We install glass-fibre sewer liners that harden under ultraviolet light. We need a curing core: a wheeled carrier that our cable drum pulls through the inflated liner, first to inspect it and then to cure it.

1. Works in bores of 600 to 1,400 mm and goes in through a 615 mm manhole opening.
2. Carries four 1,000 W mercury lamps (E40 cap, quartz jacket 50 × 295 mm), 4,000 W in all. Lamp glass stays 50 to 400 mm from the liner in every bore.
3. Core's axis within 20 mm of the pipe's axis.
4. The liner is soft: no wheel presses with more than 200 N beyond its share of the weight.
5. The operator sets the bore from the surface, over the full range within 2 minutes. The setting holds without power, and the core can be made small by hand after a failure.
6. The drum pulls 2 kN at the tail, at 0.1 to 3 m/min; the plug must not be bent. A return rope pulls 1.4 kN at the nose.
7. Mates with our 19-pole cable plug, whose flange socket has four M4 holes on a 39 mm square. It brings four lamp circuits, earth, 24 V at 12 A, RS-485 and video.
8. Takes our pipe camera at the front (24 mm keyed plug, M36 × 1.5 ring), and reports liner temperature, air temperature and pressure.
9. Air up to 90 °C, strong ultraviolet, condensation and resin vapour.
10. At most 40 kg, for two people to lift.
11. 60 a year, at a production cost of 15,000 euros or less without the cable.
12. Our workshop has turning, milling, grinding, sheet metal and welding. Regular suppliers cast, forge, extrude, mould, print, coat and make circuit boards.

The designer's answer:

## What the bore range demands

The wheel circle must shrink below 600 mm and grow past 1,400 mm, so each wheel moves more than 400 mm radially. The drum does the pulling, so the wheels run free.

The hardest moment is lifting the core off the floor of a 600 mm pipe. At 30 kg it weighs 294 N. With four legs on the diagonals only the four lower wheels bear: 294 / (4 × cos 45°) = 104 N each. In a large bore the problem reverses, and too much force would dent the liner.

## Four legs, four lamps, one drive

| Question | Chosen | Alternative | Why it loses |
|---|---|---|---|
| Legs | Four, between the lamps | Three | With four lamps at 90°, one of three legs always stands within 15° of a lamp |
| Spreading | Crossed arms, one screw for all | A drive for each leg | Four motors and position sensors to keep in step; cost |
| Holding the bore | Rigid legs | Sprung legs | The lower springs carry the weight, so the core sinks in every bore |
| Lamps | Lifted with the legs | Fixed at the folded radius | In 1,400 mm the glass would be about 500 mm from the liner; the limit is 400 |

Each leg is a pair of arms crossing 130 mm from their roots and 520 mm from their wheels. One root is fixed to the cage, the other rides on a slider. At an arm angle a, the wheel's outside stands at 125 + 650 sin a + 55 mm. From 10° to 55° this gives circles of 586 to 1,425 mm for only 107 mm of slider stroke.

The arms are half-lapped at the crossing, so both wheels run in one track and the wheel load doesn't twist the arms.

## The price of folding flat

At 600 mm the arms stand at 10.6°. Each loaded leg then needs 5 × 104 / tan 10.6° = 2.8 kN along the axis, or 5.5 kN for two, before friction. Pins, guide and wheels skidding up the wall raise this to an estimated 11 kN.

- **Screw:** Tr18 × 4, with an efficiency of about 0.33. 11 kN needs 11,000 × 0.004 / (2π × 0.33) = 21 N m.
- **Motor:** a 75 W gearmotor gives 25 N m at 20 rpm, or 13 kN at 1.3 mm/s. Its current limit allows about 15 kN.
- **Holding:** the thread's lead angle is 4.5° and its friction angle near 9°, so it locks itself and needs no brake. A hexagon of 8 mm on its tail takes a ratchet spanner.
- **Thrust bearings:** two 7301. Even if one took all the thrust, its static equivalent is 0.26 × 15 = 3.9 kN against about 5 kN.

Only the lower legs load the slider, 88 mm below the screw, so it tilts, with up to 15 × 88 = 1,320 N m. The screw can't take that: 1,320,000 / 242 mm³ at its root is 5,500 MPa. A slotted 60 mm tube, the spine, therefore surrounds it. The slider's sleeve runs on it in two 20 mm bushes, 72 mm apart: 18 kN each, or 15 MPa.

In 1,400 mm the same 13 kN would press every wheel with 0.05 × 13,000 × tan 53.1° = 870 N. The controller therefore lowers the motor's current as the legs open, aiming at 150 N.

## A cage that is pulled apart

The screw pushes the slider forward against the tail plate, so the rails are in tension. Eight rails in four pairs hold the leg roots, guide the slider and stop it at the ends of their slots. The thrust dishes the tail plate and lifts it off the inner side of the rails, so both screws of each rail end stand there.

The fixed root pins work close to their limit. At 5.5 kN a leg, a 10 mm pin between the rails bends with 2,750 N × 18.5 mm / 97 mm³ = 524 MPa. Stainless 303 would yield, so the pins are of hardened 420 with a yield of 600 MPa.

## Lamps that follow the wall

Two equal links of 238 mm form a parallelogram and keep each lamp parallel to the pipe. A strut half as long runs from the slider to the middle of the inner link, so the lamp stays straight over its foot on the slider. The same screw does this work. Each lamp has a sealed cup, a wire guard and a heat shield.

## Sixty a year

At this volume the cost aim rules out moulds and casting patterns. Stock is cut, turned and milled, and jigs place the holes.

| Pieces | Material | Process | What it asks of the shape |
|---|---|---|---|
| End plates, slider | 6061 (nose), 7075 (tail, slider) | Laser-cut blank, milled | Pockets with cutter radii |
| Rails | 6061 | Sawn bar, milled | Full bar thickness |
| Leg levers; forks | 7075; 6061 | Milled | Spigots with run-outs behind the shoulder |
| Leg tubes, conduit | 6063 | Sawn tube | Straight, constant section |
| Spine, sleeve, thrust and motor housings, lamp cups | 6061 | Turned; spine ground after slotting | Round seats, cut in one chucking where the tool can reach |
| Lamp links | 6061 | Milled | Pivots reamed in one jig |
| Keels, struts, lugs, lamp plates | 6061 | Laser-cut, then milled and drilled | Flat outlines |
| Root pins, cross pins, coupling | Stainless 420 | Turned | Round |
| Axles, link pins | Stainless 303 | Turned | Round |
| Wheels | Black, ultraviolet-stabilised PA6 | Turned from rod | Barrel crown, dished sides |
| Guards; heat shields | Stainless 301; 5052 | Bent wire; laser and brake | One bend; a trough |

Bought parts include gearmotor, screw set, bearings, bushes, seals, lamps and holders, camera, sensors, glands and connectors.

## Cables past a swinging tail

The tail block hangs on a 10 mm pin between two cheeks. It swings from 24° below the axis to 12° above, so the plug follows the pull up and down, though not sideways. Two feed cables lie in bows between the cheeks and end in terminal boxes; from there braided leads with slack reach the lamps. The control cable crosses the cage in a sealed conduit to the board in the nose. Boxes, lids, tail block and lamp cups have their own earth lugs.

## Building it and opening it

Spine and screw go onto the tail plate first, then tow frame, boxes, slider, conduit, rails and nose plate. The motor slides in from the front, and the nose closes over it. Legs and then lamps are pinned on, and the box lids close last. For service the motor draws out through the open nose, lamps unscrew forwards, and legs come off by their clips.

## Check against the brief

| Target | Verdict |
|---|---|
| Bore 600 to 1,400, manhole 615 | Met in size: 586 folded, 1,425 spread. The lift in 600 mm rests on an estimated force: to be tested, as is the turn from the manhole into the pipe with 1.13 m over the wheels |
| Four 1,000 W lamps, glass 50 to 400 mm from liner | Four lamps: met. 340 mm at 1,400: met. 101 mm at 600 when centred, about 70 with the sag below: to be tested |
| Axis within 20 mm | **Missed** at 600 mm: about 31 mm low by estimate; 15 mm at 700 |
| Wheel pressure 200 N | To be tested in an even bore, where the current limit aims at 150 N; **missed** if the core is pulled into a narrowing with its legs still spread |
| Full range in 2 minutes | Met: 107 / 1.33 = 80 s |
| Holds without power, folds by hand | Holding: met, the screw locks itself. Folding at the hexagon also turns the gearbox backwards: to be tested |
| Pulls of 2 and 1.4 kN, up to 3 m/min | Pulls: to be tested; tow pin shears at 2,000 / (2 × 78) = 13 MPa. Speed: met, the free wheels turn at 3,000 / (π × 110) = 9 rpm |
| Plug not bent | Met for pulls from 24° below to 12° above the axis; **missed** for sideways pulls, which the pin doesn't follow |
| Cable plug, camera, sensors | Met: socket held by four M4 screws on a 39 mm square, neck with a 24 mm seat and M36 × 1.5 thread; three infrared thermometers, air probe, pressure sensor |
| Air at 90 °C, ultraviolet, condensation, vapour | To be tested; the uncooled nose is rated for 105 °C, and the lamps dim before that. The wheels are of black, stabilised PA6, as pale PA6 would age in the ultraviolet |
| 40 kg | About 30 kg by estimate; to be weighed |
| 60 a year at 15,000 euros | Not costed: bought parts and workshop hours have to be added up before release; one drive for all linkages and no moulds or patterns serve it |

Weak spots, all still open:

- Near the folded end the scissors magnify every bit of give, hence the sag.
- Rigid legs don't yield where a bore narrows; the operator must fold them when the camera shows it.
- If the legs jam and the full 15 kN falls on two of them, the fixed root pins would pass their yield: 524 × 15 / 11 = 715 MPa against 600.

## What is to be done next

The model that follows doesn't have these changes yet, and all four hold up its release.

1. **Sag:** stiffen legs, slider guide and cage until together they give half as much; that leaves about 16 mm (31 / 2) and some room for error in the estimate, to be measured in a 600 mm pipe. Where most of the give lies has to be worked out first, and added weight makes the lift in 600 mm harder.
2. **Narrowing bore:** put a preloaded spring at each wheel that stays shut under the 104 N of weight and stays below 200 N in all, as an upper wheel carries no weight, with a switch that stops the pull and puts out the lamps before the spring's travel is used up. Preload, travel, stopping distance and the motor's current limit have to be worked out together for all bores.
3. **Sideways pull:** let the tail block swing on a second, upright pin as well. All four cables between block and cage then need longer bows, and the longer tail more room below the manhole.
4. **Root pins:** make the fixed ones thicker or of a stronger steel, or keep the motor's current limit below 12.6 kN (11 × 600 / 524), which leaves less in hand for the lift in 600 mm.

design.py (build123d, millimetres) builds the pieces and their assembly, and ends with product, the parts list, where each made piece names the folder of its shop programs. Its other words: bodies: what moves as one, the first standing still; joins: how the copies of a body hold; joints: a tree, each at 0 in the pose drawn; stops: copies that meet at the end of a range; loops: pins that close a linkage; couples: gears, screws, belts and cables; rolls: how it runs on the floor; cables: drawn only; order: each copy with the way it comes from, and how far; show: about six seconds of the product at work; along: threaded on before the wire is fixed; yearly: how many are made in a year; spec: the ratings, loads, sizes and flows of such a product; drives: what moves each axis; unit: two parts of one bought reducer or screw. Part 1 of 3:

FILE: design.py
"""Ultraviolet curing core for sewer liners of 600 to 1400 mm bore.

Four scissor legs centre a cage in the liner. One lead screw moves the slider, which spreads the legs
and lifts the four lamps toward the wall. X is the pipe axis and points to the camera.
"""

from math import acos, cos, degrees, hypot, radians, sin, sqrt

from build123d import *


PITCH = {3: 0.5, 4: 0.7, 5: 0.8, 6: 1, 8: 1.25}
CLEAR = {3: 3.4, 4: 4.5, 5: 5.5, 6: 6.6}
LEAD_IN = 0.5
SEAT_PLAY = 0.2  # of a part that stands in a locating pocket
STOCK_PLAY = 0.5  # of a seat for a plate or bar in its rolled thickness
SEAT_DEPTH = 2
PRESS, SLEEVE_PRESS, NYLON_PRESS = 0.04, 0.1, 0.15  # interference of the pivot bushes, the sleeve bushes and the wheel bearings
SEAL_WASHER = 1  # bonded seals under the screws that enter the nose and the lamp cups
LOCK_WASHER = 0.5  # serrated, to bite through the anodising for the earth
GLAND, BIG_GLAND, GLAND_PITCH, GLAND_HEIGHT = 12, 16, 1.5, 22
EYE_THREAD = 8  # DIN 580
GASKET, GASKET_GAP = 1, 0.8  # as cut and as squeezed
CORD, CORD_GAP, CORD_GROOVE = 2, 1.5, 2.7  # O-rings, and the depth and width of their grooves in faces that close metal to metal

# Scissor legs
LEGS = (45, 135, 225, 315)  # about X, from the top
ROOT_RADIUS, ROOT_ARM, WHEEL_ARM = 125, 130, 520
LEG_ANGLE = 33
FOLDED, SPREAD = 10, 55
ROOT_X = ROOT_ARM * cos(radians(LEG_ANGLE))
CROSS_RADIUS = ROOT_RADIUS + ROOT_ARM * sin(radians(LEG_ANGLE))
SLIDER_X, SLIDER_FOLDED, SLIDER_SPREAD = (ROOT_X - 2 * ROOT_ARM * cos(radians(a)) for a in (LEG_ANGLE, FOLDED, SPREAD))
ARM_WIDTH, ARM_HEIGHT, TUBE_WALL, SPIGOT_PLAY = 30, 25, 2, 0.3
SPIGOT_WIDTH, SPIGOT_HEIGHT = (size - 2 * TUBE_WALL - SPIGOT_PLAY for size in (ARM_WIDTH, ARM_HEIGHT))
TUBE_START, TUBE_END, SPIGOT_LENGTH = 90, 405, 55
TUBE_PITCH, TUBE_SCREW = 15, 5
TUBE_HOLES = range(TUBE_START + TUBE_PITCH, TUBE_END, TUBE_PITCH)
LEVER_SCREWS, FORK_SCREWS = (TUBE_HOLES[0], TUBE_HOLES[2]), (TUBE_HOLES[-3], TUBE_HOLES[-1])
LAP_LENGTH, LAP_FACE = 156, 1.1
LAP_POCKET, LAP_POCKET_X, LAP_WEB, LEVER_WINDOW, SPIGOT_WINDOW = (54, 15), 45, 4, (32, 15), (17, 13)
PIN, PIN_PLAY, PIN_HEAD, PIN_HEAD_HEIGHT = 10, 0.04, 16, 2.5
BUSH_OUTSIDE, BUSH_LENGTH, BUSH_FLANGE, BUSH_FLANGE_THICK = 12, 12, 18, 1  # ISO 3547 flanged bush
ROOT_GAP = ARM_WIDTH + 2 * BUSH_FLANGE_THICK + 0.4
CROSS_GRIP, CROSS_THREAD, CROSS_THREAD_LENGTH, WASHER_THICK = ARM_WIDTH + 0.2, 8, 15, 4
ROOT_CLIP = (8, 16, 1)  # DIN 6799: groove, outside, thickness

# Wheels and forks
WHEEL_DIAMETER, WHEEL_WIDTH, WHEEL_CROWN, WHEEL_EDGE = 110, 68, 70, 7
DISH_MOUTH, DISH_FLOOR, HUB_WIDTH, HUB_BORE = 80, 76, 28, 22
WHEEL_BEARING = (10, 26, 8, 15.1)  # 6000: bore, outside, width, inner ring
AXLE_COLLAR, AXLE_SCREW, SPACER_OUTSIDE = 13, 6, 14
FORK_GAP, BLADE, BLADE_ROUND = 72, 7, 10
FORK_NECK, FORK_SHOULDER, FORK_THROAT, FORK_FLARE = 416, 450, 460, 60
FORK_TIP = WHEEL_ARM + ARM_HEIGHT / 2
FORK_POCKET, FORK_FLOOR = [(416, 8), (454, 34), (454, -34), (416, -8)], 4
FORK_DRAIN, FORK_DRAIN_X = 6, 428
RUN_OUT = 6.5  # the cutter's radius behind a spigot
WHEEL_RADIUS = CROSS_RADIUS + WHEEL_ARM * sin(radians(LEG_ANGLE))
EDGE_ACROSS = WHEEL_WIDTH / 2 - WHEEL_EDGE
EDGE_RADIUS = WHEEL_DIAMETER / 2 - WHEEL_CROWN + sqrt((WHEEL_CROWN - WHEEL_EDGE) ** 2 - EDGE_ACROSS**2)
AXIS_HEIGHT = (WHEEL_RADIUS + EDGE_RADIUS + EDGE_ACROSS) * cos(radians(LEGS[0])) + WHEEL_EDGE

# Cage
TAIL_FACE, NOSE_FACE = -260, 145  # the inner faces of the end plates
TAIL_THICK, NOSE_THICK, PLATE_FLATS, PLATE_CORNER = 12, 7, 260, 148
TAIL_BACK = TAIL_FACE - TAIL_THICK
RAIL_GAP, RAIL_THICK, RAIL_INNER, RAIL_HEIGHT = 48, 8, 106, 40
RAIL_START, RAIL_END = TAIL_FACE - SEAT_DEPTH, NOSE_FACE + SEAT_DEPTH
RAIL_SIDE = (RAIL_GAP + RAIL_THICK) / 2
RAIL_SCREWS = (111, 120)  # both on the inner side, which the tail plate lifts when it dishes under the thrust
DOWEL, DOWEL_FIT, DOWEL_RADIUS, DOWEL_DEPTH = 4, 0.03, 138, 8  # tight in the plates, free in the rails
RAIL_SLOT, RAIL_SLOT_ROWS, RAIL_SLOT_SPANS = 12, (116.5, 135.5), ((-234, -172), (6, 90))
GUIDE_SLOT = PIN + 1.2
NUT_RELIEF, NUT_RELIEF_DEPTH = 12, 7  # for the crossing's nut when folded
SWITCH_RADIUS, SWITCH_THREAD, SWITCH_PITCH, SWITCH_LENGTH = 112.5, 5, 0.5, RAIL_THICK - 0.4
SWITCH_PLACES = (SLIDER_FOLDED - 8, SLIDER_SPREAD + 8)  # they trip 2 before the stops; the Hall encoder counts the rest
CLIP_PLACES, CLIP_RADIUS, CLIP_REACH, CLIP_LOOP, CLIP_THICK = (-95, -12), 111, 9, 5.5, 1  # for the leads of the switches
CONDUIT, CONDUIT_WALL, CONDUIT_AT, CONDUIT_SEAT, CONDUIT_PLAY, CONDUIT_MOUTH = 18, 1.5, (52, -24), 4, 1, 14
SEALANT_GROOVE, SEALANT_DEPTH = 23, 2  # round each end of the conduit
SWITCH_GLAND_AT, GLAND_SPOT_FACE = (48, 26), 28

# Spreading drive
SCREW, SCREW_LEAD, JOURNAL = 18, 4, 12  # Tr18x4, whose root is 13.5
THRUST_BEARING, END_BEARING = (12, 37, 12, 21.7), (12, 28, 8, 17.1)  # 7301, 6001
THRUST_FLANGE, THRUST_FLANGE_THICK, THRUST_PILOT, THRUST_CIRCLE, TAIL_BORE = 94, 10, 42, 40, 26
THRUST_X, THRUST_LENGTH, THRUST_HOLLOW = TAIL_FACE - SEAT_DEPTH, 65, 38
COLLAR, COLLAR_LENGTH, COLLAR_X = 20, 12, THRUST_X + 2 * THRUST_BEARING[2]
PILOT_LENGTH = SEAT_DEPTH - 0.3  # so that the flange seats first
NUT_BODY, NUT_FLANGE, NUT_FLANGE_THICK, NUT_LENGTH, NUT_CIRCLE = 28, 48, 12, 44, 19
SLIDER_THICK, SLIDER_SQUARE, SLIDER_ARM, SLIDER_REACH, SLIDER_THROAT = 20, 124, RAIL_GAP - 0.6, 137, 110
GUSSET_START, GUSSET_REACH = 8, 98  # carries the arm's load round the hole for the conduit
NIPPLE_THREAD, NIPPLE_PITCH, GREASE_HOLE = 6, 1, 3
SPINE, SPINE_WALL, SPINE_SEAT, SPINE_SLOT, SPOKE_ANGLE = 60, 5, 51, 20, 20
SPINE_PLAY = 0.16  # the anodising takes 0.03 of it, and pressing closes the bushes by up to 0.07
SPINE_START, SPINE_SLOT_X, SPINE_SPIGOT = TAIL_FACE + THRUST_FLANGE_THICK, SLIDER_FOLDED - SLIDER_THICK / 2, SPINE_SEAT - 0.05
SLEEVE, SLEEVE_LENGTH, SLEEVE_FLANGE, SLEEVE_FLANGE_THICK, SLEEVE_PILOT, SLEEVE_CIRCLE = 74, 90, 92, 12, 70, 40
SLEEVE_BUSH, SLEEVE_BUSH_LENGTH = 65, 20
FLANGE_X, FLANGE_THICK, FLANGE_HUB, FLANGE_SPIGOT, FLANGE_BORE = 12, 22, 72, 14, 26
SEAL_OUTSIDE, SEAL_WIDTH, SEAL_SEAT, FLOAT = 22, 5, 5.5, 0.5
END_BEARING_X = FLANGE_X + SEAL_SEAT + FLOAT
HOUSING_X, HOUSING, HOUSING_BORE, HOUSING_FLANGE, HOUSING_CIRCLE = 26.5, 64, 56, 88, 39
HOUSING_FLANGE_THICK, HOUSING_WALL = 7, 6
HOUSING_ROOM, HOUSING_HOLE, HOUSING_RING = HOUSING + 0.8, 4.8, 66  # the motor flange alone centres the housing; it floats in the nose plate
O_RING, O_RING_GROOVE, O_RING_FLOOR, O_RING_X = 60, 2.6, 60.8, 30
MOTOR_X, MOTOR, MOTOR_PILOT, MOTOR_CIRCLE, MOTOR_LENGTH, MOTOR_SHAFT = 74, 52, 32, 20, 150, 26
MOTOR_PILOT_DEPTH, SHAFT_HOLE = 3.5, 25  # pilot and bolt circle are those of a 52 mm planetary gearbox
COUPLING, COUPLING_LENGTH, KEY, KEY_LENGTH, KEY_SEAT, KEYWAY, KEYWAY_TOP = 25, 41, 4, 18, 3.5, 4.05, 7.8
KEY_PLACES = (36, 59)
MOUNT_FLANGE, MOUNT_FLANGE_THICK, MOUNT_HUB, MOUNT_HUB_LENGTH, MOUNT_NECK, MOUNT_LENGTH, MOUNT_CIRCLE = 60, 6, 38, 28, 22, 68, 25
ENCODER_THREAD, ENCODER_PITCH, ENCODER, ENCODER_LENGTH, ENCODER_HUB = 16, 1, 44, 78, 13
ENCODER_X = TAIL_BACK - MOUNT_LENGTH
STUB, STUB_FLATS, STUB_HEXAGON = 10, 8, 10  # the screw's tail passes through the encoder; a ratchet spanner on its hexagon folds the legs without power
STUB_END = ENCODER_X - ENCODER_LENGTH - STUB_HEXAGON - 1

# Lamp lift
LAMPS = (0, 90, 180, 270)
LIFT_RADIUS, LINK_LENGTH, LINK_OFFSET, FOOT_AHEAD = 70, 238, (20, 22), 20  # folded, the lowest lamp is 14 clear of a floor
LINK_WIDTH, LINK_HEIGHT, LINK_ROUND, TONGUE, TONGUE_GAP, TONGUE_END = 24, 12, 5, 11, 11.4, 18
TONGUE_PLATE = 12  # lugs, struts and keels are faced from it
LINK_FORK, LINK_WINDOWS = 22, ((31, 56), (64, 174), (182, 207))
LINK_PIN, LINK_PIN_HEAD, LINK_PIN_HEAD_HEIGHT = 6, 10, 2
LINK_CLIP = (5, 11, 0.7)  # DIN 6799
FOOT_X = SLIDER_X + FOOT_AHEAD
LINK_ANGLE = degrees(acos((ROOT_X - FOOT_X) / LINK_LENGTH))
CARRIER_RADIUS = LIFT_RADIUS + LINK_LENGTH * sin(radians(LINK_ANGLE))
FOOT_INNER, FOOT_OUTER, FOOT_THROAT, FOOT_THICK, FOOT_SCREWS = 46, 78, 60, 20, ((-6, 52.5), (6, 52.5))
LUG_INNER, LUG_OUTER, LUG_SCREWS = 50, 101, (58, 78)

# Lamp carrier, from the pivot of the inner link
LAMP_HEIGHT, CUP_START, CUP, CUP_LENGTH, CUP_BORE, CUP_FLOOR, CUP_PILOT = 70, -35, 66, 75, 61, 5, 8
CUP_PILOT_LENGTH, CUP_EARTH, MOUTH_SEAL, MOUTH_SQUEEZE = 3, (0, -12), 6, 0.3
KEEL_BOTTOM, KEEL_TOP, KEEL_SCREWS, TENON_HEIGHT, TENON_WIDTH, TENON_LENGTH, MORTISE_PLAY = -2, 34, (3.5, 28.5), 16, 10, 5, 0.4
LAMP_PLATE, LAMP_PLATE_THICK, LEAD_HEIGHT, SOCKET_SCREW_SIDE = 78, 8, 18, 17.5
SOCKET, SOCKET_LENGTH, LAMP_CAP, LAMP_CAP_PITCH, LAMP_CAP_LENGTH = 52, 62, 39.5, 6.35, 40  # E40
WIRE_WAY, WIRE_WAY_DEPTH = (46, 14), 8  # in the back of the holder
LAMP_GLASS, LAMP_TIP = 50, 287
GUARD_WIRE, GUARD_WIDTH, GUARD_HEIGHT, GUARD_TIP, GUARD_EAR = 8, 86, 31, 319, 9
GUARD_START = CUP_START - LAMP_PLATE_THICK - 2
GUARD_HOLE, GUARD_SLOT = GUARD_WIRE + 0.2, 9.8  # the hole locates one leg; the slot takes the other, whose distance scatters in bending
SHIELD_START, SHIELD_END, SHIELD_THICK, SHIELD_FLAT, SHIELD_WING, SHIELD_ANGLE, SHIELD_BEND = -33, 250, 1, 36, 20, 35, 1.5
SHIELD_SCREWS, SHIELD_HOLE, SHIELD_HOLE_PITCH, SHIELD_HOLES = (-12, 6), 5, 9, range(112, 246, 10)
SHIELD_CORNER = 2  # a hand meets the corners when it changes a lamp

# Nose
NOSE_FLATS, NOSE_CHAMFER, NOSE_BORE, NOSE_LENGTH, NOSE_PILOT_HEIGHT = 140, 28, 132, 128, 3
NOSE_CORNER = (NOSE_FLATS - NOSE_CHAMFER) / sqrt(2)
NOSE_PILOT = NOSE_BORE - SEAT_PLAY
NOSE_PORTS = [(side * 39, up * 64.5) for side in (-1, 1) for up in (-1, 1)]
NOSE_START = NOSE_FACE + NOSE_THICK
NOSE_INSIDE = NOSE_START + NOSE_PILOT_HEIGHT
CAP_X, CAP_THICK, CAP_BORE = NOSE_START + NOSE_LENGTH, 6, 20
CAP_FRONT = CAP_X + CAP_THICK
EYE_HEIGHT = 60
NECK, NECK_LENGTH, NECK_BORE, NECK_CIRCLE, NECK_PITCH, NECK_THREAD_LENGTH = 36, 53, 12, 14, 1.5, 10
NECK_END = CAP_FRONT + GASKET_GAP + NECK_LENGTH
CAMERA_RING, RING_THREAD, RING_FLANGE, RING_LIP = 46, 7, 2, 3
CAMERA, CAMERA_LENGTH, CAMERA_WINDOW, CAMERA_X = 70, 117, 56, NECK_END + RING_FLANGE + RING_LIP
CAMERA_SCREWS, CAMERA_SCREW_CIRCLE, CAMERA_HEAD, CAMERA_HEAD_HEIGHT = ((18, 66), (-18, 66), (0, 14)), 35.5, 5.5, 2
SPIGOT, SPIGOT_DEPTH, SPIGOT_RING_DEPTH, INSERT_LENGTH, INSERT_NOSE, INSERT_NOSE_LENGTH, INSERT_FLAT = 24, 12, 4, 16, 14, 8, 1  # the camera's keyed plug and its socket
INSERT_SEAT = NECK_LENGTH - SPIGOT_DEPTH - INSERT_LENGTH - LEAD_IN
THERMOMETERS, THERMOMETER_X = (157.5, 247.5, 337.5), 225  # they see the liner between a lamp and a leg, 14 degrees or more from either
THERMOMETER_THREAD, THERMOMETER_LENGTH, SENSOR_PITCH, THERMOMETER_SEAT, THERMOMETER_SPOT_FACE = 12, 16, 1, 71, 22
AIR_SENSOR_AT, AIR_SENSOR_THREAD = (56, -22), 8
PRESSURE_X, TEST_PLUG_X, PRESSURE_THREAD = 232, 254, 8
BOARD_SIZE, BOARD_CORNER, BOARD_THICK, BOARD_BORE, BOARD_POST = (100, 90), 8, 1.6, 14, 20
BOARD_HOLES = [(side * 44, up * 39) for side in (-1, 1) for up in (-1, 1)]
BOARD_X = CAP_X - NOSE_PILOT_HEIGHT - BOARD_POST

# Tail
TAIL_SEAT = 1.5
TAIL_SEAT_X = TAIL_BACK + TAIL_SEAT
BOXES = (0, 180)
BOX_LENGTH, BOX_WIDTH, BOX_HEIGHT, BOX_RADIUS, BOX_CORNER, LID_THICK = 120, 70, 41, 68, 5, 6
BOX_ROOM, BOX_ROOM_CORNER, BOX_FLOOR, LID_CORD_OFFSET = (104, 58), 12, 4, 3
BOX_END, BOX_WALL = (BOX_LENGTH - BOX_ROOM[0]) / 2, (BOX_WIDTH - BOX_ROOM[1]) / 2
BOX_MIDDLE = TAIL_SEAT_X - BOX_LENGTH / 2
BOX_SCREW_SIDE, BOX_GLAND_HEIGHT, FEED_SIDE, LID_GLAND_X, SIDE_GLAND_X = 18, 22, -14, 16, 16
LID_SCREWS = [(end * (BOX_LENGTH / 2 - BOX_CORNER), side * (BOX_WIDTH / 2 - BOX_CORNER)) for end in (-1, 1) for side in (-1, 1)]
TERMINAL_X, TERMINAL_SCREWS, EARTH_AT = -12, (-16.5, 16.5), (-38, 18)
CHEEK_GAP, CHEEK_THICK, CHEEK_INNER, CHEEK_OUTER, CHEEK_SCREWS = 49, 8, 39, 65, (45, 59)
CHEEK_SIDE = (CHEEK_GAP + CHEEK_THICK) / 2
CHEEK_OUTSIDE = [(-430, CHEEK_OUTER), (-540, 0), (-511, -CHEEK_OUTER)]
CHEEK_INSIDE = [(-473, -CHEEK_INNER), (-490, 0), (-423, CHEEK_INNER)]
CHEEK_HOLES, CHEEK_HOLE = [(-325, 52), (-350, 52), (-375, 52), (-415, 52), (-450, 38), (-472, 25)], 8
BLOCK_AT, BLOCK_TILT, BLOCK_LENGTH, BLOCK_WIDTH, BLOCK_HEIGHT, BLOCK_BORE, BLOCK_ROOM = (-528, -30), 24, 44, 48, 64, 38, 30
PIVOT_DEPTH, SWIVEL = 37, 36  # the block hangs on its stop, and swings up into line with the cable when the drum pulls
STOP_DEPTH, STOP_HEIGHT, STOP_THREAD, STOP_SHOULDER, STOP_LENGTH, STOP_PLAY = 26, 25, 6, 8, 10, 0.4  # ISO 7379
BLOCK_GLAND_AT, BLOCK_EARTH, SOCKET_SQUARE = (12, 13), (0, 12), 39
PLUG_LENGTH = 170

UP = (Align.CENTER, Align.CENTER, Align.MIN)
DOWN = (Align.CENTER, Align.CENTER, Align.MAX)
FLIP = Rot(180, 0, 0)


def polar(radius, angle):
    return radius * cos(radians(angle)), radius * sin(radians(angle))


def ring(radius, first=45, count=4):
    return [polar(radius, first + k * 360 / count) for k in range(count)]


def around(points, angles):
    """Points given as (across, outward) from the top, repeated at each angle about the axis."""
    return [tuple(Vector(*p).rotate(Axis.Z, a))[:2] for a in angles for p in points]


def facing(point, normal):
    return Plane(point, z_dir=normal).location


def top(points, z):
    return [Pos(*p, z) for p in points]


def under(points, z):
    return [Pos(*p, z) * FLIP for p in points]


THRUST_HOLES, SLEEVE_HOLES = ring(THRUST_CIRCLE, 22.5, 8), ring(SLEEVE_CIRCLE, 22.5, 8)
RAIL_HOLES = around([(side * RAIL_SIDE, r) for side in (-1, 1) for r in RAIL_SCREWS], LEGS)
DOWEL_HOLES = around([(side * RAIL_SIDE, DOWEL_RADIUS) for side in (-1, 1)], LEGS)
LUG_HOLES = around([(0, r) for r in LUG_SCREWS], LAMPS)
BOX_HOLES = around([(side * BOX_SCREW_SIDE, BOX_RADIUS + BOX_GLAND_HEIGHT) for side in (-1, 1)], BOXES)
CHEEK_END_HOLES = [(side * CHEEK_SIDE, up * z) for side in (-1, 1) for up in (-1, 1) for z in CHEEK_SCREWS]
BLOCK_GLANDS = [(side * BLOCK_GLAND_AT[0], up * BLOCK_GLAND_AT[1]) for up in (1, -1) for side in (-1, 1)]
SOCKET_HOLES = ring(SOCKET_SQUARE / sqrt(2))
NIPPLE = facing((SLIDER_SQUARE / 2, 0, 0), (1, 0, 0))


def holes(places, d, depth):
    with Locations(*places):
        Cylinder(d / 2, depth, align=DOWN, mode=Mode.SUBTRACT)


def lead_ins(places, d):
    with Locations(*places):
        Cone(d / 2 - 0.2, d / 2 + LEAD_IN, LEAD_IN + 0.2, align=DOWN, mode=Mode.SUBTRACT)


def seats(places, d, depth):
    holes(places, d, depth)
    lead_ins(places, d)


def blind_threads(places, d, depth):
    holes(places, d, depth)
    holes(places, d - PITCH[d], depth + 3 * PITCH[d])


def section(points):
    """Half the section of a turned piece, as (diameter, z)."""
    with BuildSketch(Plane.XZ) as sketch:
        Polygon(*[(d / 2, z) for d, z in points], align=None)
    return sketch.sketch


def sleeve(bore, outside, length, edge=0.3):
    return section([(bore + 2 * edge, 0), (outside - 2 * edge, 0), (outside, edge), (outside, length - edge), (outside - 2 * edge, length),
                    (bore + 2 * edge, length), (bore, length - edge), (bore, edge)])


def octagon(flats, corner, radius):
    with BuildSketch() as sketch:
        Rectangle(flats, flats)
        Rectangle(2 * corner, 2 * corner, rotation=45, mode=Mode.INTERSECT)
        fillet(sketch.vertices(), radius)
    return sketch.sketch


def rail_seats(z):
    with BuildSketch(Plane.XY.offset(z)) as sketch:
        for angle in LEGS:
            with Locations(Rot(0, 0, angle)), Locations(*[(side * RAIL_SIDE, RAIL_INNER + RAIL_HEIGHT) for side in (-1, 1)]):
                SlotCenterToCenter(2 * RAIL_HEIGHT, RAIL_THICK + STOCK_PLAY, rotation=90)
    return sketch.sketch


# Cage

def make_tail_plate():
    with BuildPart() as part:
        with BuildSketch():
            add(octagon(PLATE_FLATS, PLATE_CORNER, 3))
            with PolarLocations(112, 4, 45):
                RectangleRounded(50, 36, 7, mode=Mode.SUBTRACT)
            with PolarLocations(95, 2):
                RectangleRounded(50, 84, 12, mode=Mode.SUBTRACT)
        extrude(amount=TAIL_THICK)
        extrude(rail_seats(TAIL_THICK), -SEAT_DEPTH, mode=Mode.SUBTRACT)
        with BuildSketch():  # seats of the boxes and the tow cheeks
            with Locations(*around([(0, PLATE_FLATS / 2)], BOXES)):
                RectangleRounded(BOX_WIDTH + 4, PLATE_FLATS - 2 * BOX_RADIUS + SEAT_PLAY, 3.5)
            with GridLocations(2 * CHEEK_SIDE, CHEEK_INNER + CHEEK_OUTER, 2, 2):
                SlotCenterToCenter(CHEEK_OUTER - CHEEK_INNER, CHEEK_THICK + STOCK_PLAY, rotation=90)
        extrude(amount=TAIL_SEAT, mode=Mode.SUBTRACT)
        holes([Pos(0, 0, TAIL_THICK)], TAIL_BORE, TAIL_THICK)
        lead_ins(under([(0, 0)], 0), TAIL_BORE)
        seats([Pos(0, 0, TAIL_THICK)], THRUST_PILOT, SEAT_DEPTH)
        holes(top([CONDUIT_AT], TAIL_THICK), SEALANT_GROOVE, SEALANT_DEPTH)
        seats(top([CONDUIT_AT], TAIL_THICK - SEALANT_DEPTH), CONDUIT + SEAT_PLAY, CONDUIT_SEAT - SEALANT_DEPTH)
        seats(under(DOWEL_HOLES, 0), DOWEL - DOWEL_FIT, TAIL_THICK)
        for points, d in ((RAIL_HOLES + CHEEK_END_HOLES, CLEAR[4]), (BOX_HOLES, CLEAR[5]), (THRUST_HOLES, CLEAR[6]),
                          (ring(MOUNT_CIRCLE), 4), ([CONDUIT_AT], BIG_GLAND)):
            holes(top(points, TAIL_THICK), d, TAIL_THICK)
    return part.part


def make_nose_plate():
    height = NOSE_THICK + NOSE_PILOT_HEIGHT
    with BuildPart() as part:
        with BuildSketch():
            add(octagon(PLATE_FLATS, PLATE_CORNER, 3))
            with PolarLocations(112, 4, 45):
                RectangleRounded(50, 36, 7, mode=Mode.SUBTRACT)
            with PolarLocations(100, 4), GridLocations(1, 60, 1, 2):
                RectangleRounded(42, 34, 7, mode=Mode.SUBTRACT)
        extrude(amount=NOSE_THICK)
        revolve(section([(0, 0), (NOSE_PILOT, 0), (NOSE_PILOT, height - LEAD_IN), (NOSE_PILOT - 2 * LEAD_IN, height), (0, height)]), Axis.Z)
        extrude(rail_seats(0), SEAT_DEPTH, mode=Mode.SUBTRACT)
        with BuildSketch():  # seats of the lugs
            with PolarLocations((LUG_INNER + LUG_OUTER) / 2, 4):
                RectangleRounded(LUG_OUTER - LUG_INNER + 7, TONGUE + SEAT_PLAY, 3.5)
        extrude(amount=SEAT_DEPTH, mode=Mode.SUBTRACT)
        holes([Pos(0, 0, height)], HOUSING_ROOM, height)
        holes([Pos(0, 0, height)], HOUSING_ROOM + 2 * CORD_GROOVE, CORD_GAP)
        seats(top(DOWEL_HOLES, NOSE_THICK), DOWEL - DOWEL_FIT, NOSE_THICK)
        blind_threads(top(ring(HOUSING_CIRCLE), height), 4, 6.2)
        holes(under([CONDUIT_AT], 0), SEALANT_GROOVE, SEALANT_DEPTH)
        seats(under([CONDUIT_AT], SEALANT_DEPTH), CONDUIT + SEAT_PLAY, CONDUIT_SEAT - SEALANT_DEPTH)
        holes(under([SWITCH_GLAND_AT], 0), GLAND_SPOT_FACE, SEAT_DEPTH)
        for points, d in ((RAIL_HOLES + NOSE_PORTS, CLEAR[4]), (LUG_HOLES, CLEAR[5]),
                          ([CONDUIT_AT], CONDUIT_MOUTH), ([SWITCH_GLAND_AT], BIG_GLAND)):
            holes(top(points, height), d, height)
    return part.part


def make_rail():
    """The ends of the guide slot are the slider's hard stops."""
    with BuildPart() as part:
        with BuildSketch():
            with Locations((RAIL_START, RAIL_INNER)):
                Rectangle(RAIL_END - RAIL_START, RAIL_HEIGHT, align=Align.MIN)
            with Locations(((SLIDER_FOLDED + SLIDER_SPREAD) / 2, ROOT_RADIUS)):
                SlotOverall(SLIDER_SPREAD - SLIDER_FOLDED + PIN, GUIDE_SLOT, mode=Mode.SUBTRACT)
            with Locations(((ROOT_X + SLIDER_FOLDED) / 2, RAIL_INNER + RAIL_HEIGHT - NUT_RELIEF_DEPTH + NUT_RELIEF)):
                Circle(NUT_RELIEF, mode=Mode.SUBTRACT)
            for start, end in RAIL_SLOT_SPANS:
                with Locations(*[((start + end) / 2, row) for row in RAIL_SLOT_ROWS]):
                    SlotCenterToCenter(end - start, RAIL_SLOT, mode=Mode.SUBTRACT)
        extrude(amount=RAIL_THICK)
        seats(under([(ROOT_X, ROOT_RADIUS)], 0), PIN, RAIL_THICK)
        holes(top([(x, CLIP_RADIUS) for x in CLIP_PLACES], RAIL_THICK), 3, RAIL_THICK)
        holes(top([(x, SWITCH_RADIUS) for x in SWITCH_PLACES], RAIL_THICK), SWITCH_THREAD, RAIL_THICK)
        for x, way in ((RAIL_START, -1), (RAIL_END, 1)):
            blind_threads([facing((x, r, RAIL_THICK / 2), (way, 0, 0)) for r in RAIL_SCREWS], 4, 14)
            seats([facing((x, DOWEL_RADIUS, RAIL_THICK / 2), (way, 0, 0))], DOWEL + DOWEL_FIT, DOWEL_DEPTH)
    return part.part


def make_conduit():
    """Part of the dry room of the nose. A bead of silicone in each plate seals it and gives as the thrust spreads the plates."""
    with BuildPart() as part:
        with BuildSketch():
            Circle(CONDUIT / 2)
            Circle(CONDUIT / 2 - CONDUIT_WALL, mode=Mode.SUBTRACT)
        extrude(amount=NOSE_FACE - TAIL_FACE + 2 * CONDUIT_SEAT - CONDUIT_PLAY)
    return part.part


# Spreading drive

def make_thrust_housing():
    """Holds the thrust bearings, and carries the spine as a cantilever."""
    bore, floor, pilot, flange = THRUST_BEARING[1], 2 * THRUST_BEARING[2] - SEAT_DEPTH, THRUST_PILOT - 0.04, THRUST_FLANGE_THICK
    with BuildPart() as part:
        revolve(section([(bore + 1, -PILOT_LENGTH), (pilot - 1, -PILOT_LENGTH), (pilot, LEAD_IN - PILOT_LENGTH), (pilot, 0), (THRUST_FLANGE - 1, 0),
                         (THRUST_FLANGE, LEAD_IN), (THRUST_FLANGE, flange - LEAD_IN), (THRUST_FLANGE - 1, flange), (SPINE_SPIGOT, flange),
                         (SPINE_SPIGOT, THRUST_LENGTH - 1), (SPINE_SPIGOT - 2, THRUST_LENGTH), (THRUST_HOLLOW, THRUST_LENGTH), (THRUST_HOLLOW, floor + 10),
                         (TAIL_BORE, floor + 10), (TAIL_BORE, floor), (bore, floor), (bore, LEAD_IN - PILOT_LENGTH)]), Axis.Z)
        holes(top(THRUST_HOLES, flange), 6, flange)
    return part.part


def make_thrust_collar():
    """Takes the screw's thrust from the end of its thread to the bearings."""
    with BuildPart() as part:
        revolve(sleeve(JOURNAL + 0.03, COLLAR, COLLAR_LENGTH), Axis.Z)
    return part.part


def make_spine():
    """Guides the slider, whose spokes run in the two slots.  Its z is the core's x."""
    with BuildPart() as part:
        with BuildSketch(Plane.XY.offset(SPINE_START)):
            Circle((SPINE - SPINE_PLAY) / 2)
            Circle(SPINE / 2 - SPINE_WALL, mode=Mode.SUBTRACT)
        extrude(amount=FLANGE_X - SPINE_START)
        seats(under([(0, 0)], SPINE_START), SPINE_SEAT, THRUST_LENGTH - THRUST_FLANGE_THICK + 1)
        seats([Pos(0, 0, FLANGE_X)], SPINE_SEAT, FLANGE_SPIGOT + 1)
        with BuildSketch(Plane.YZ):
            SlotCenterPoint((0, FLANGE_X), (0, SPINE_SLOT_X), SPINE_SLOT)
        extrude(amount=SPINE, both=True, mode=Mode.SUBTRACT)
        holes([facing((0, SPINE / 2, FLANGE_X - FLANGE_SPIGOT / 2), (0, 1, 0))], CLEAR[4], SPINE)
    return part.part


def make_sleeve():
    """z runs from the slider toward the tail."""
    pilot, flange, end, bush, relief = SLEEVE_PILOT - 0.04, SLEEVE_FLANGE_THICK, SLEEVE_LENGTH, SLEEVE_BUSH, SLEEVE_BUSH - 2
    with BuildPart() as part:
        revolve(section([(bush + 1, -PILOT_LENGTH), (pilot - 1, -PILOT_LENGTH), (pilot, LEAD_IN - PILOT_LENGTH), (pilot, 0), (SLEEVE_FLANGE - 1, 0),
                         (SLEEVE_FLANGE, LEAD_IN), (SLEEVE_FLANGE, flange - LEAD_IN), (SLEEVE_FLANGE - 1, flange), (SLEEVE, flange), (SLEEVE, end - 1),
                         (SLEEVE - 2, end), (bush + 1, end), (bush, end - LEAD_IN), (bush, end - SLEEVE_BUSH_LENGTH), (relief, end - SLEEVE_BUSH_LENGTH),
                         (relief, SLEEVE_BUSH_LENGTH - PILOT_LENGTH), (bush, SLEEVE_BUSH_LENGTH - PILOT_LENGTH), (bush, LEAD_IN - PILOT_LENGTH)]), Axis.Z)
        holes(top(SLEEVE_HOLES, flange), 5, flange)
    return part.part


def make_slider():
    """Its arms run between the rails, which take the screw's torque. Grease reaches the nut through a spoke, and flushes the thread."""
    half, wall = SLIDER_THICK / 2, (SPINE - SPINE_WALL) / 2
    with BuildPart() as part:
        with BuildSketch(Plane.XY.offset(-half)) as outline:
            Rectangle(SLIDER_SQUARE, SLIDER_SQUARE)
            for angle in LEGS[:2]:
                Rectangle(2 * SLIDER_REACH, SLIDER_ARM, rotation=angle)
            Polygon(CONDUIT_AT, *around([(-SLIDER_ARM / 2, GUSSET_REACH)], [LEGS[2]]), (SLIDER_SQUARE / 2, -GUSSET_START), align=None)
            fillet([v for v in outline.vertices() if hypot(v.X, v.Y) < SLIDER_THROAT], 10)
            with PolarLocations(SLIDER_REACH, 4, 45):
                RectangleRounded(2 * (SLIDER_REACH - SLIDER_THROAT), ROOT_GAP, 4.5, mode=Mode.SUBTRACT)
            for start in (SPOKE_ANGLE, 180 + SPOKE_ANGLE):
                with BuildLine(mode=Mode.PRIVATE) as window:
                    CenterArc((0, 0), wall, start, 180 - 2 * SPOKE_ANGLE)
                SlotArc(window.edge(), SPINE_WALL + 2, mode=Mode.SUBTRACT)
            with Locations(CONDUIT_AT):
                Circle(CONDUIT / 2 + 1, mode=Mode.SUBTRACT)
        extrude(amount=SLIDER_THICK)
        with BuildSketch(Plane.XY.offset(half)):
            with PolarLocations((FOOT_INNER + FOOT_OUTER) / 2, 4):
                RectangleRounded(FOOT_OUTER - FOOT_INNER + SEAT_PLAY, LINK_WIDTH + SEAT_PLAY, 3.5)
        extrude(amount=-SEAT_DEPTH, mode=Mode.SUBTRACT)
        seats(under([(0, 0)], -half), SLEEVE_PILOT, SEAT_DEPTH)
        seats(under([(0, 0)], SEAT_DEPTH - half), NUT_BODY, SLIDER_THICK)
        holes(top(ring(NUT_CIRCLE) + SLEEVE_HOLES, half), CLEAR[5], SLIDER_THICK)
        holes(top(around(FOOT_SCREWS, LAMPS), half), CLEAR[4], SLIDER_THICK)
        seats([Rot(0, 0, a) * facing((SLIDER_ARM / 2, ROOT_RADIUS, 0), (1, 0, 0)) for a in LEGS], PIN, SLIDER_ARM)
        holes([NIPPLE], NIPPLE_THREAD, 8)
        holes([NIPPLE], NIPPLE_THREAD - NIPPLE_PITCH, (SLIDER_SQUARE - NUT_BODY) / 2 + 1)
    return part.part


def make_strut_foot():
    with BuildPart() as part:
        with BuildSketch() as outline:
            with Locations((0, (FOOT_INNER + FOOT_OUTER) / 2)):
                Rectangle(LINK_WIDTH, FOOT_OUTER - FOOT_INNER)
            fillet(outline.vertices().group_by(Axis.Y)[0], 4)
            with Locations((0, FOOT_OUTER)):
                RectangleRounded(TONGUE_GAP, 2 * (FOOT_OUTER - FOOT_THROAT), 3.5, mode=Mode.SUBTRACT)
            chamfer(outline.vertices().group_by(Axis.Y)[-1], 1)
        extrude(amount=FOOT_THICK)
        holes(top(FOOT_SCREWS, FOOT_THICK), 4, FOOT_THICK)
        seats([facing((LINK_WIDTH / 2, LIFT_RADIUS, FOOT_AHEAD - SLIDER_THICK / 2 + SEAT_DEPTH), (1, 0, 0))], LINK_PIN, LINK_WIDTH)
    return part.part


def make_motor_flange():
    """Closes the spine's slots. The outer ring of the end bearing floats in it."""
    floor, bearing_seat = SEAL_SEAT + FLOAT + END_BEARING[2], END_BEARING[1]
    with BuildPart() as part:
        revolve(section([(FLANGE_BORE, -FLANGE_SPIGOT), (SPINE_SPIGOT - 2, -FLANGE_SPIGOT), (SPINE_SPIGOT, 1 - FLANGE_SPIGOT), (SPINE_SPIGOT, 0), (FLANGE_HUB - 2, 0),
                         (FLANGE_HUB, 1), (FLANGE_HUB, FLANGE_THICK - LEAD_IN), (FLANGE_HUB - 1, FLANGE_THICK), (HOUSING + 2, FLANGE_THICK),
                         (HOUSING, FLANGE_THICK - 1), (HOUSING, floor), (bearing_seat + 1, floor), (bearing_seat, floor - LEAD_IN), (bearing_seat, SEAL_SEAT),
                         (SEAL_OUTSIDE, SEAL_SEAT), (SEAL_OUTSIDE, LEAD_IN), (SEAL_OUTSIDE + 1, 0), (FLANGE_BORE, 0)]), Axis.Z)
        holes([facing((0, SPINE / 2, -FLANGE_SPIGOT / 2), (0, 1, 0))], 4, SPINE)
    return part.part


def make_motor_housing():
    """With the motor in it, it draws out through the open nose. Its z is the core's x."""
    d, end, wall, floor = HOUSING - 0.06, NOSE_INSIDE + HOUSING_FLANGE_THICK, MOTOR_X - HOUSING_WALL, MOTOR_X - MOTOR_PILOT_DEPTH
    with BuildPart() as part:
        revolve(section([(HOUSING_BORE + 1, HOUSING_X), (d - 1, HOUSING_X), (d, HOUSING_X + 1), (d, NOSE_INSIDE), (HOUSING_FLANGE - 1, NOSE_INSIDE),
                         (HOUSING_FLANGE, NOSE_INSIDE + LEAD_IN), (HOUSING_FLANGE, end - LEAD_IN), (HOUSING_FLANGE - 1, end), (HOUSING_BORE + 1, end),
                         (HOUSING_BORE, end - LEAD_IN), (HOUSING_BORE, MOTOR_X), (MOTOR_PILOT + 1, MOTOR_X), (MOTOR_PILOT, MOTOR_X - LEAD_IN),
                         (MOTOR_PILOT, floor), (SHAFT_HOLE, floor), (SHAFT_HOLE, wall), (HOUSING_BORE, wall), (HOUSING_BORE, HOUSING_X + LEAD_IN)]), Axis.Z)
        a, b = O_RING_X - O_RING_GROOVE / 2, O_RING_X + O_RING_GROOVE / 2
        revolve(section([(O_RING_FLOOR, a), (HOUSING, a), (HOUSING, b), (O_RING_FLOOR, b)]), Axis.Z, mode=Mode.SUBTRACT)
        holes(top(ring(HOUSING_CIRCLE), end), HOUSING_HOLE, HOUSING_FLANGE_THICK)
        holes(top(ring(MOTOR_CIRCLE), MOTOR_X), CLEAR[5], HOUSING_WALL)
    return part.part


def make_coupling():
    with BuildPart() as part:
        revolve(sleeve(JOURNAL, COUPLING, COUPLING_LENGTH, LEAD_IN), Axis.Z)
        Box(KEYWAY_TOP, KEYWAY, COUPLING_LENGTH, align=(Align.MIN, Align.CENTER, Align.MIN), mode=Mode.SUBTRACT)  # DIN 6885
        holes([facing((COUPLING / 2, 0, KEY_PLACES[0] - HOUSING_X), (1, 0, 0))], 4, COUPLING / 2)
    return part.part


def make_encoder_mount():
    bore, pilot = ENCODER_THREAD - ENCODER_PITCH, TAIL_BORE - 0.04
    with BuildPart() as part:
        revolve(section([(bore, -TAIL_SEAT), (pilot - 1, -TAIL_SEAT), (pilot, LEAD_IN - TAIL_SEAT), (pilot, 0), (MOUNT_FLANGE, 0),
                         (MOUNT_FLANGE, MOUNT_FLANGE_THICK - 1), (MOUNT_FLANGE - 2, MOUNT_FLANGE_THICK), (MOUNT_HUB, MOUNT_FLANGE_THICK),
                         (MOUNT_HUB, MOUNT_HUB_LENGTH - 4), (MOUNT_HUB - 8, MOUNT_HUB_LENGTH), (MOUNT_NECK, MOUNT_HUB_LENGTH),
                         (MOUNT_NECK, MOUNT_LENGTH - LEAD_IN), (MOUNT_NECK - 1, MOUNT_LENGTH), (bore, MOUNT_LENGTH)]), Axis.Z)
        holes([Pos(0, 0, MOUNT_LENGTH)], ENCODER_THREAD, 11)
        holes(top(ring(MOUNT_CIRCLE), MOUNT_FLANGE_THICK), CLEAR[4], MOUNT_FLANGE_THICK)
    return part.part


# Legs: x runs from the crossing to the wheel

def run_outs(x, width):
    """The sides of a spigot end in the cutter's radius, behind the shoulder."""
    with Locations(*[(x, side * (width / 2 + RUN_OUT)) for side in (-1, 1)]):
        Circle(RUN_OUT, mode=Mode.SUBTRACT)


def make_leg_lever():
    """Two levers cross in a half lap, so that both wheels run in one track."""
    half = ARM_WIDTH / 2
    with BuildPart() as part:
        with BuildSketch():
            with Locations((-ROOT_ARM, 0)):
                Circle(ARM_HEIGHT / 2)
                Rectangle(ROOT_ARM + TUBE_START, ARM_HEIGHT, align=(Align.MIN, Align.CENTER))
            run_outs(TUBE_START, SPIGOT_HEIGHT)
        extrude(amount=half, both=True)
        with BuildSketch() as spigot:
            with Locations((TUBE_START, 0)):
                Rectangle(SPIGOT_LENGTH, SPIGOT_HEIGHT, align=(Align.MIN, Align.CENTER))
            chamfer(spigot.vertices().group_by(Axis.X)[-1], 1)
            with Locations((sum(LEVER_SCREWS) / 2, 0)):
                SlotOverall(*SPIGOT_WINDOW, mode=Mode.SUBTRACT)
        extrude(amount=SPIGOT_WIDTH / 2, both=True)
        with Locations((0, 0, -LAP_FACE)):
            Box(LAP_LENGTH, ARM_HEIGHT, half + LAP_FACE, align=UP, mode=Mode.SUBTRACT)
        with BuildSketch(Plane.XY.offset(LAP_WEB - half)):  # lightening pockets
            with Locations((-LAP_POCKET_X, 0), (LAP_POCKET_X, 0)):
                SlotOverall(*LAP_POCKET)
            with Locations((-(ROOT_ARM + LAP_LENGTH / 2) / 2 + 3, 0)):
                SlotOverall(*LEVER_WINDOW)
        extrude(amount=ARM_WIDTH, mode=Mode.SUBTRACT)
        seats([Pos(0, 0, -LAP_FACE)], BUSH_OUTSIDE, half)
        seats([Pos(-ROOT_ARM, 0, half)], BUSH_OUTSIDE, ARM_WIDTH)
        lead_ins(under([(-ROOT_ARM, 0)], -half), BUSH_OUTSIDE)
        holes(top([(x, 0) for x in LEVER_SCREWS], half), TUBE_SCREW, ARM_WIDTH)
    return part.part


def make_leg_tube():
    with BuildPart() as part:
        with BuildSketch(Plane.YZ.offset(TUBE_START)):
            Rectangle(ARM_HEIGHT, ARM_WIDTH)
            Rectangle(ARM_HEIGHT - 2 * TUBE_WALL, ARM_WIDTH - 2 * TUBE_WALL, mode=Mode.SUBTRACT)
        extrude(amount=TUBE_END - TUBE_START)
        holes(top([(x, 0) for x in TUBE_HOLES], ARM_WIDTH / 2), CLEAR[TUBE_SCREW], ARM_WIDTH)
    return part.part


def make_fork():
    """The axle lies along y; the pocket faces the core."""
    neck, side, half = ARM_WIDTH / 2, FORK_GAP / 2 + BLADE, ARM_HEIGHT / 2
    with BuildPart() as part:
        with BuildSketch() as outline:
            with BuildLine():
                Polyline((TUBE_END, 0), (TUBE_END, neck), (FORK_NECK, neck))
                RadiusArc((FORK_NECK, neck), (FORK_SHOULDER, side), -FORK_FLARE)
                Polyline((FORK_SHOULDER, side), (FORK_TIP, side), (FORK_TIP, 0))
                mirror(about=Plane.XZ)
            make_face()
            fillet([v for v in outline.vertices() if abs(v.X - FORK_SHOULDER) < 0.1], 6)
            fillet([v for v in outline.vertices() if abs(v.X - FORK_NECK) < 0.1], 15)
            with Locations((FORK_TIP, 0)):
                RectangleRounded(2 * (FORK_TIP - FORK_THROAT), FORK_GAP, 7, mode=Mode.SUBTRACT)
            run_outs(TUBE_END, SPIGOT_WIDTH)
        extrude(amount=half, both=True)
        fillet(part.edges().filter_by(Axis.Y).group_by(Axis.X)[-1], BLADE_ROUND)
        with BuildSketch() as spigot:
            with Locations((TUBE_END, 0)):
                Rectangle(SPIGOT_LENGTH, SPIGOT_WIDTH, align=(Align.MAX, Align.CENTER))
            chamfer(spigot.vertices().group_by(Axis.X)[0], 1)
            with Locations((sum(FORK_SCREWS) / 2, 0)):
                RectangleRounded(18, 17, 6.5, mode=Mode.SUBTRACT)
        extrude(amount=SPIGOT_HEIGHT / 2, both=True)
        with BuildSketch(Plane.XY.offset(half)) as pocket:
            Polygon(*FORK_POCKET[::-1], align=None)
            fillet(pocket.vertices(), 7)
        extrude(amount=FORK_FLOOR - ARM_HEIGHT, mode=Mode.SUBTRACT)
        holes([facing((WHEEL_ARM, side, 0), (0, 1, 0))], CLEAR[AXLE_SCREW], 2 * side)
        holes([facing((x, neck, 0), (0, 1, 0)) for x in FORK_SCREWS], TUBE_SCREW, ARM_WIDTH)
        holes([facing((FORK_DRAIN_X, side, 0), (0, 1, 0))], FORK_DRAIN, 2 * side)
    return part.part


def make_wheel():
    half, seat = WHEEL_WIDTH / 2, WHEEL_BEARING[1] - NYLON_PRESS
    rim = WHEEL_DIAMETER / 2 - WHEEL_CROWN + sqrt(WHEEL_CROWN**2 - half**2)
    shoulder = HUB_WIDTH / 2 - WHEEL_BEARING[2]
    side = [(rim, half), (DISH_MOUTH / 2 + 1, half), (DISH_MOUTH / 2, half - 1), (DISH_FLOOR / 2, HUB_WIDTH / 2), (seat / 2 + LEAD_IN, HUB_WIDTH / 2),
            (seat / 2, HUB_WIDTH / 2 - LEAD_IN), (seat / 2, shoulder), (HUB_BORE / 2, shoulder)]
    with BuildPart() as part:
        with BuildSketch(Plane.XZ) as profile:
            with BuildLine():
                Polyline(*side, *[(r, -z) for r, z in side[::-1]])
                ThreePointArc((rim, -half), (WHEEL_DIAMETER / 2, 0), (rim, half))
            make_face()
            fillet([v for v in profile.vertices() if abs(v.X - rim) < 0.01], WHEEL_EDGE)
        revolve(axis=Axis.Z)
    return part.part


def make_axle():
    """Shorter than the fork's gap, so that the screws clamp spacers and inner rings."""
    end, shoulder, d = FORK_GAP / 2 - 0.1, HUB_WIDTH / 2 - WHEEL_BEARING[2], WHEEL_BEARING[0]
    side = [(0, end), (d - 1, end), (d, end - LEAD_IN), (d, shoulder), (AXLE_COLLAR, shoulder)]
    with BuildPart() as part:
        revolve(section([(x, -z) for x, z in side] + side[::-1]), Axis.Z)
        blind_threads([Pos(0, 0, end), *under([(0, 0)], -end)], AXLE_SCREW, 15)
    return part.part


def make_wheel_spacer():
    with BuildPart() as part:
        revolve(sleeve(WHEEL_BEARING[0] + 0.2, SPACER_OUTSIDE, (FORK_GAP - HUB_WIDTH) / 2), Axis.Z)
    return part.part


def make_root_spacer():
    with BuildPart() as part:
        revolve(sleeve(PIN + 0.2, BUSH_FLANGE, (RAIL_GAP - ROOT_GAP) / 2), Axis.Z)
    return part.part


def clip_pin(d, grip, head, head_height, clip):
    groove, end = grip + clip[2] + 0.1, grip + clip[2] + 2.5
    return section([(0, -head_height), (head - 1, -head_height), (head, LEAD_IN - head_height), (head, 0), (d, 0), (d, grip), (clip[0], grip),
                    (clip[0], groove), (d, groove), (d, end - LEAD_IN), (d - 1, end), (0, end)])


ROOT_GRIP, LINK_GRIP = RAIL_GAP + 2 * RAIL_THICK + 0.2, LINK_WIDTH + 0.2
TOW_GRIP = CHEEK_GAP + 2 * (CHEEK_THICK + STOCK_PLAY)


def make_root_pin():
    with BuildPart() as part:
        revolve(clip_pin(PIN - PIN_PLAY, ROOT_GRIP, PIN_HEAD, PIN_HEAD_HEIGHT, ROOT_CLIP), Axis.Z)
    return part.part


def make_cross_pin():
    """The self-locking nut, at 5 N m, draws the washer against the shoulder and leaves the levers free."""
    d, end, core = PIN - PIN_PLAY, CROSS_GRIP + CROSS_THREAD_LENGTH, CROSS_THREAD - 1.8
    with BuildPart() as part:
        revolve(section([(0, -PIN_HEAD_HEIGHT), (PIN_HEAD - 1, -PIN_HEAD_HEIGHT), (PIN_HEAD, LEAD_IN - PIN_HEAD_HEIGHT), (PIN_HEAD, 0), (d, 0),
                         (d, CROSS_GRIP - 0.15), (d - 0.3, CROSS_GRIP), (core, CROSS_GRIP), (core, CROSS_GRIP + 2), (CROSS_THREAD, CROSS_GRIP + 2),
                         (CROSS_THREAD, end - 1), (CROSS_THREAD - 2, end), (0, end)]), Axis.Z)
        with Locations(*[(side * PIN_HEAD / 2, 0, 0) for side in (-1, 1)]):  # flats for a spanner of 13
            Box(PIN_HEAD - 13, PIN_HEAD, PIN_HEAD_HEIGHT, align=DOWN, mode=Mode.SUBTRACT)
    return part.part

# Lamp lift and carrier

def make_link_pin():
    with BuildPart() as part:
        revolve(clip_pin(LINK_PIN - PIN_PLAY, LINK_GRIP, LINK_PIN_HEAD, LINK_PIN_HEAD_HEIGHT, LINK_CLIP), Axis.Z)
    return part.part


def make_lamp_link():
    """The pins lie along y."""
    with BuildPart() as part:
        with Locations((LINK_LENGTH / 2, 0, 0)):
            Box(LINK_LENGTH + LINK_HEIGHT, LINK_WIDTH, LINK_HEIGHT)
        fillet(part.edges().filter_by(Axis.Y), LINK_ROUND)
        with BuildSketch():
            for start, end in ((-LINK_FORK, LINK_FORK), *LINK_WINDOWS, (LINK_LENGTH - LINK_FORK, LINK_LENGTH + LINK_FORK)):
                with Locations(((start + end) / 2, 0)):
                    RectangleRounded(end - start, TONGUE_GAP, 4.5)
        extrude(amount=LINK_HEIGHT, both=True, mode=Mode.SUBTRACT)
        seats([facing((k * LINK_LENGTH / 2, LINK_WIDTH / 2, 0), (0, 1, 0)) for k in range(3)], LINK_PIN, LINK_WIDTH)
    return part.part


def make_strut():
    with BuildPart() as part:
        with BuildSketch():
            SlotCenterPoint((LINK_LENGTH / 4, 0), (0, 0), LINK_HEIGHT + 1)
        extrude(amount=TONGUE)
        seats(under([(0, 0), (LINK_LENGTH / 2, 0)], 0), LINK_PIN, TONGUE)
    return part.part


def make_lamp_lug():
    inner, outer = (ROOT_X, LIFT_RADIUS), (ROOT_X + LINK_OFFSET[0], LIFT_RADIUS + LINK_OFFSET[1])
    with BuildPart() as part:
        with BuildSketch():
            Polygon(inner, (outer[0], LUG_INNER), (RAIL_END, LUG_INNER), (RAIL_END, LUG_OUTER), (outer[0], LUG_OUTER), outer, align=None)
            SlotCenterPoint((Vector(inner) + Vector(outer)) / 2, inner, TONGUE_END)
        extrude(amount=TONGUE)
        seats(under([inner, outer], 0), LINK_PIN, TONGUE)
        blind_threads([facing((RAIL_END, r, TONGUE / 2), (1, 0, 0)) for r in LUG_SCREWS], 5, 17)
    return part.part


def make_keel():
    with BuildPart() as part:
        with BuildSketch():
            Polygon((CUP_START, KEEL_BOTTOM), (0, KEEL_BOTTOM), LINK_OFFSET, (LINK_OFFSET[0], KEEL_TOP), (CUP_START, KEEL_TOP), align=None)
            SlotCenterPoint(Vector(LINK_OFFSET) / 2, (0, 0), TONGUE_END)
            with Locations((CUP_START, TENON_HEIGHT)):
                Rectangle(2 * TENON_LENGTH, TENON_WIDTH)
        extrude(amount=TONGUE)
        seats(under([(0, 0), LINK_OFFSET], 0), LINK_PIN, TONGUE)
        blind_threads([facing((CUP_START, y, TONGUE / 2), (-1, 0, 0)) for y in KEEL_SCREWS], 4, 14)
        blind_threads([facing((x, KEEL_TOP, TONGUE / 2), (0, 1, 0)) for x in SHIELD_SCREWS], 3, 8)
    return part.part


GUARD_HOLES = [(side * GUARD_WIDTH / 2, GUARD_HEIGHT) for side in (-1, 1)]
SOCKET_SCREWS = [(side * SOCKET_SCREW_SIDE, 0) for side in (-1, 1)]
KEEL_HOLES = [(0, y - LAMP_HEIGHT) for y in KEEL_SCREWS]


def make_lamp_plate():
    foot = KEEL_BOTTOM - LAMP_HEIGHT - 2
    with BuildPart() as part:
        with BuildSketch():
            Circle(LAMP_PLATE / 2)
            with Locations((0, GUARD_HEIGHT)):
                SlotCenterToCenter(GUARD_WIDTH, 2 * GUARD_EAR - 1)
            with Locations((0, foot / 2)):
                RectangleRounded(28, -foot, 4)
            with Locations((0, TENON_HEIGHT - LAMP_HEIGHT)):
                Rectangle(TONGUE + MORTISE_PLAY, TENON_WIDTH + MORTISE_PLAY, mode=Mode.SUBTRACT)
        extrude(amount=LAMP_PLATE_THICK)
        seats([Pos(0, 0, LAMP_PLATE_THICK)], CUP_PILOT, CUP_PILOT_LENGTH + LEAD_IN)
        holes(top([CUP_EARTH], LAMP_PLATE_THICK), 4, LAMP_PLATE_THICK)
        seats(top(GUARD_HOLES[:1], LAMP_PLATE_THICK), GUARD_HOLE, LAMP_PLATE_THICK)
        with BuildSketch(), Locations(GUARD_HOLES[1]):
            SlotOverall(GUARD_SLOT, GUARD_HOLE)
        extrude(amount=LAMP_PLATE_THICK, mode=Mode.SUBTRACT)
        mouth = part.faces().sort_by(Axis.Z)[-1].inner_wires().sort_by(Axis.X)[-1]
        chamfer(mouth.edges(), LEAD_IN)
        holes(top(SOCKET_SCREWS + KEEL_HOLES, LAMP_PLATE_THICK), CLEAR[4], LAMP_PLATE_THICK)
        holes([Pos(0, LEAD_HEIGHT, LAMP_PLATE_THICK)], GLAND, LAMP_PLATE_THICK)
        holes([facing((x, y + GUARD_EAR, LAMP_PLATE_THICK / 2), (0, 1, 0)) for x, y in GUARD_HOLES], 4, GUARD_EAR)
    return part.part


def make_lamp_cup():
    """An O-ring on the step of its floor and a collar in its mouth keep the holder dry."""
    pilot, foot = CUP_PILOT - 0.1, -CUP_PILOT_LENGTH
    with BuildPart() as part:
        revolve(section([(0, foot), (pilot - 1, foot), (pilot, foot + LEAD_IN), (pilot, 0), (O_RING, 0), (O_RING, CORD_GAP), (CUP - 1, CORD_GAP),
                         (CUP, CORD_GAP + LEAD_IN), (CUP, CUP_LENGTH - LEAD_IN), (CUP - 1, CUP_LENGTH), (CUP_BORE + 1, CUP_LENGTH),
                         (CUP_BORE, CUP_LENGTH - LEAD_IN), (CUP_BORE, CUP_FLOOR), (0, CUP_FLOOR)]), Axis.Z)
        holes(top([*SOCKET_SCREWS, CUP_EARTH], CUP_FLOOR), CLEAR[4], CUP_FLOOR)
        holes([Pos(0, LEAD_HEIGHT, CUP_FLOOR)], 10, CUP_FLOOR)
    return part.part


def make_guard():
    half = GUARD_WIDTH / 2
    with BuildPart() as part:
        with BuildLine() as path:
            Line((GUARD_START, -half), (GUARD_TIP - half, -half))
            ThreePointArc((GUARD_TIP - half, -half), (GUARD_TIP, 0), (GUARD_TIP - half, half))
            Line((GUARD_TIP - half, half), (GUARD_START, half))
        with BuildSketch(Plane((GUARD_START, -half, 0), z_dir=(1, 0, 0))):
            Circle(GUARD_WIRE / 2)
        sweep(path=path.wire())
    return part.part


SHIELD_WING_HOLE = 11  # from the end of the bend


def shield_holes():
    return [(x + 5 * abs(row), row * SHIELD_HOLE_PITCH) for x in SHIELD_HOLES for row in (-1, 0, 1) if x + 5 * abs(row) < SHIELD_END - 5]


def make_heat_shield():
    bend_centre = Vector(SHIELD_FLAT / 2, SHIELD_THICK + SHIELD_BEND)
    along, inward = Vector(polar(1, SHIELD_ANGLE)), Vector(polar(1, SHIELD_ANGLE + 90))
    inner, outer = bend_centre - inward * SHIELD_BEND, bend_centre - inward * (SHIELD_BEND + SHIELD_THICK)
    with BuildPart() as part:
        with BuildSketch(Plane.YZ.offset(SHIELD_START)):
            with BuildLine():
                Polyline((SHIELD_FLAT / 2, SHIELD_THICK), (0, SHIELD_THICK), (0, 0), (SHIELD_FLAT / 2, 0))
                RadiusArc((SHIELD_FLAT / 2, 0), outer, -SHIELD_BEND - SHIELD_THICK)
                Polyline(outer, outer + along * SHIELD_WING, inner + along * SHIELD_WING, inner)
                RadiusArc(inner, (SHIELD_FLAT / 2, SHIELD_THICK), SHIELD_BEND)
            make_face()
        extrude(amount=SHIELD_END - SHIELD_START, dir=(1, 0, 0))
        fillet(part.faces().sort_by(Axis.Y)[-1].edges().sort_by(SortBy.LENGTH)[:2], SHIELD_CORNER)
        row = inner + along * SHIELD_WING_HOLE + inward
        holes([facing((x, row.X, row.Y), (0, inward.X, inward.Y)) for x in SHIELD_HOLES], SHIELD_HOLE, SHIELD_THICK + 2)
        mirror(about=Plane.XZ)
        holes(top(shield_holes(), SHIELD_THICK), SHIELD_HOLE, SHIELD_THICK)
        holes(top([(x, 0) for x in SHIELD_SCREWS], SHIELD_THICK), CLEAR[3], SHIELD_THICK)
    return part.part


# Nose

def nose_side(angle, radius, x):
    return Rot(0, 0, angle) * facing((0, radius, x - NOSE_START), (0, 1, 0))
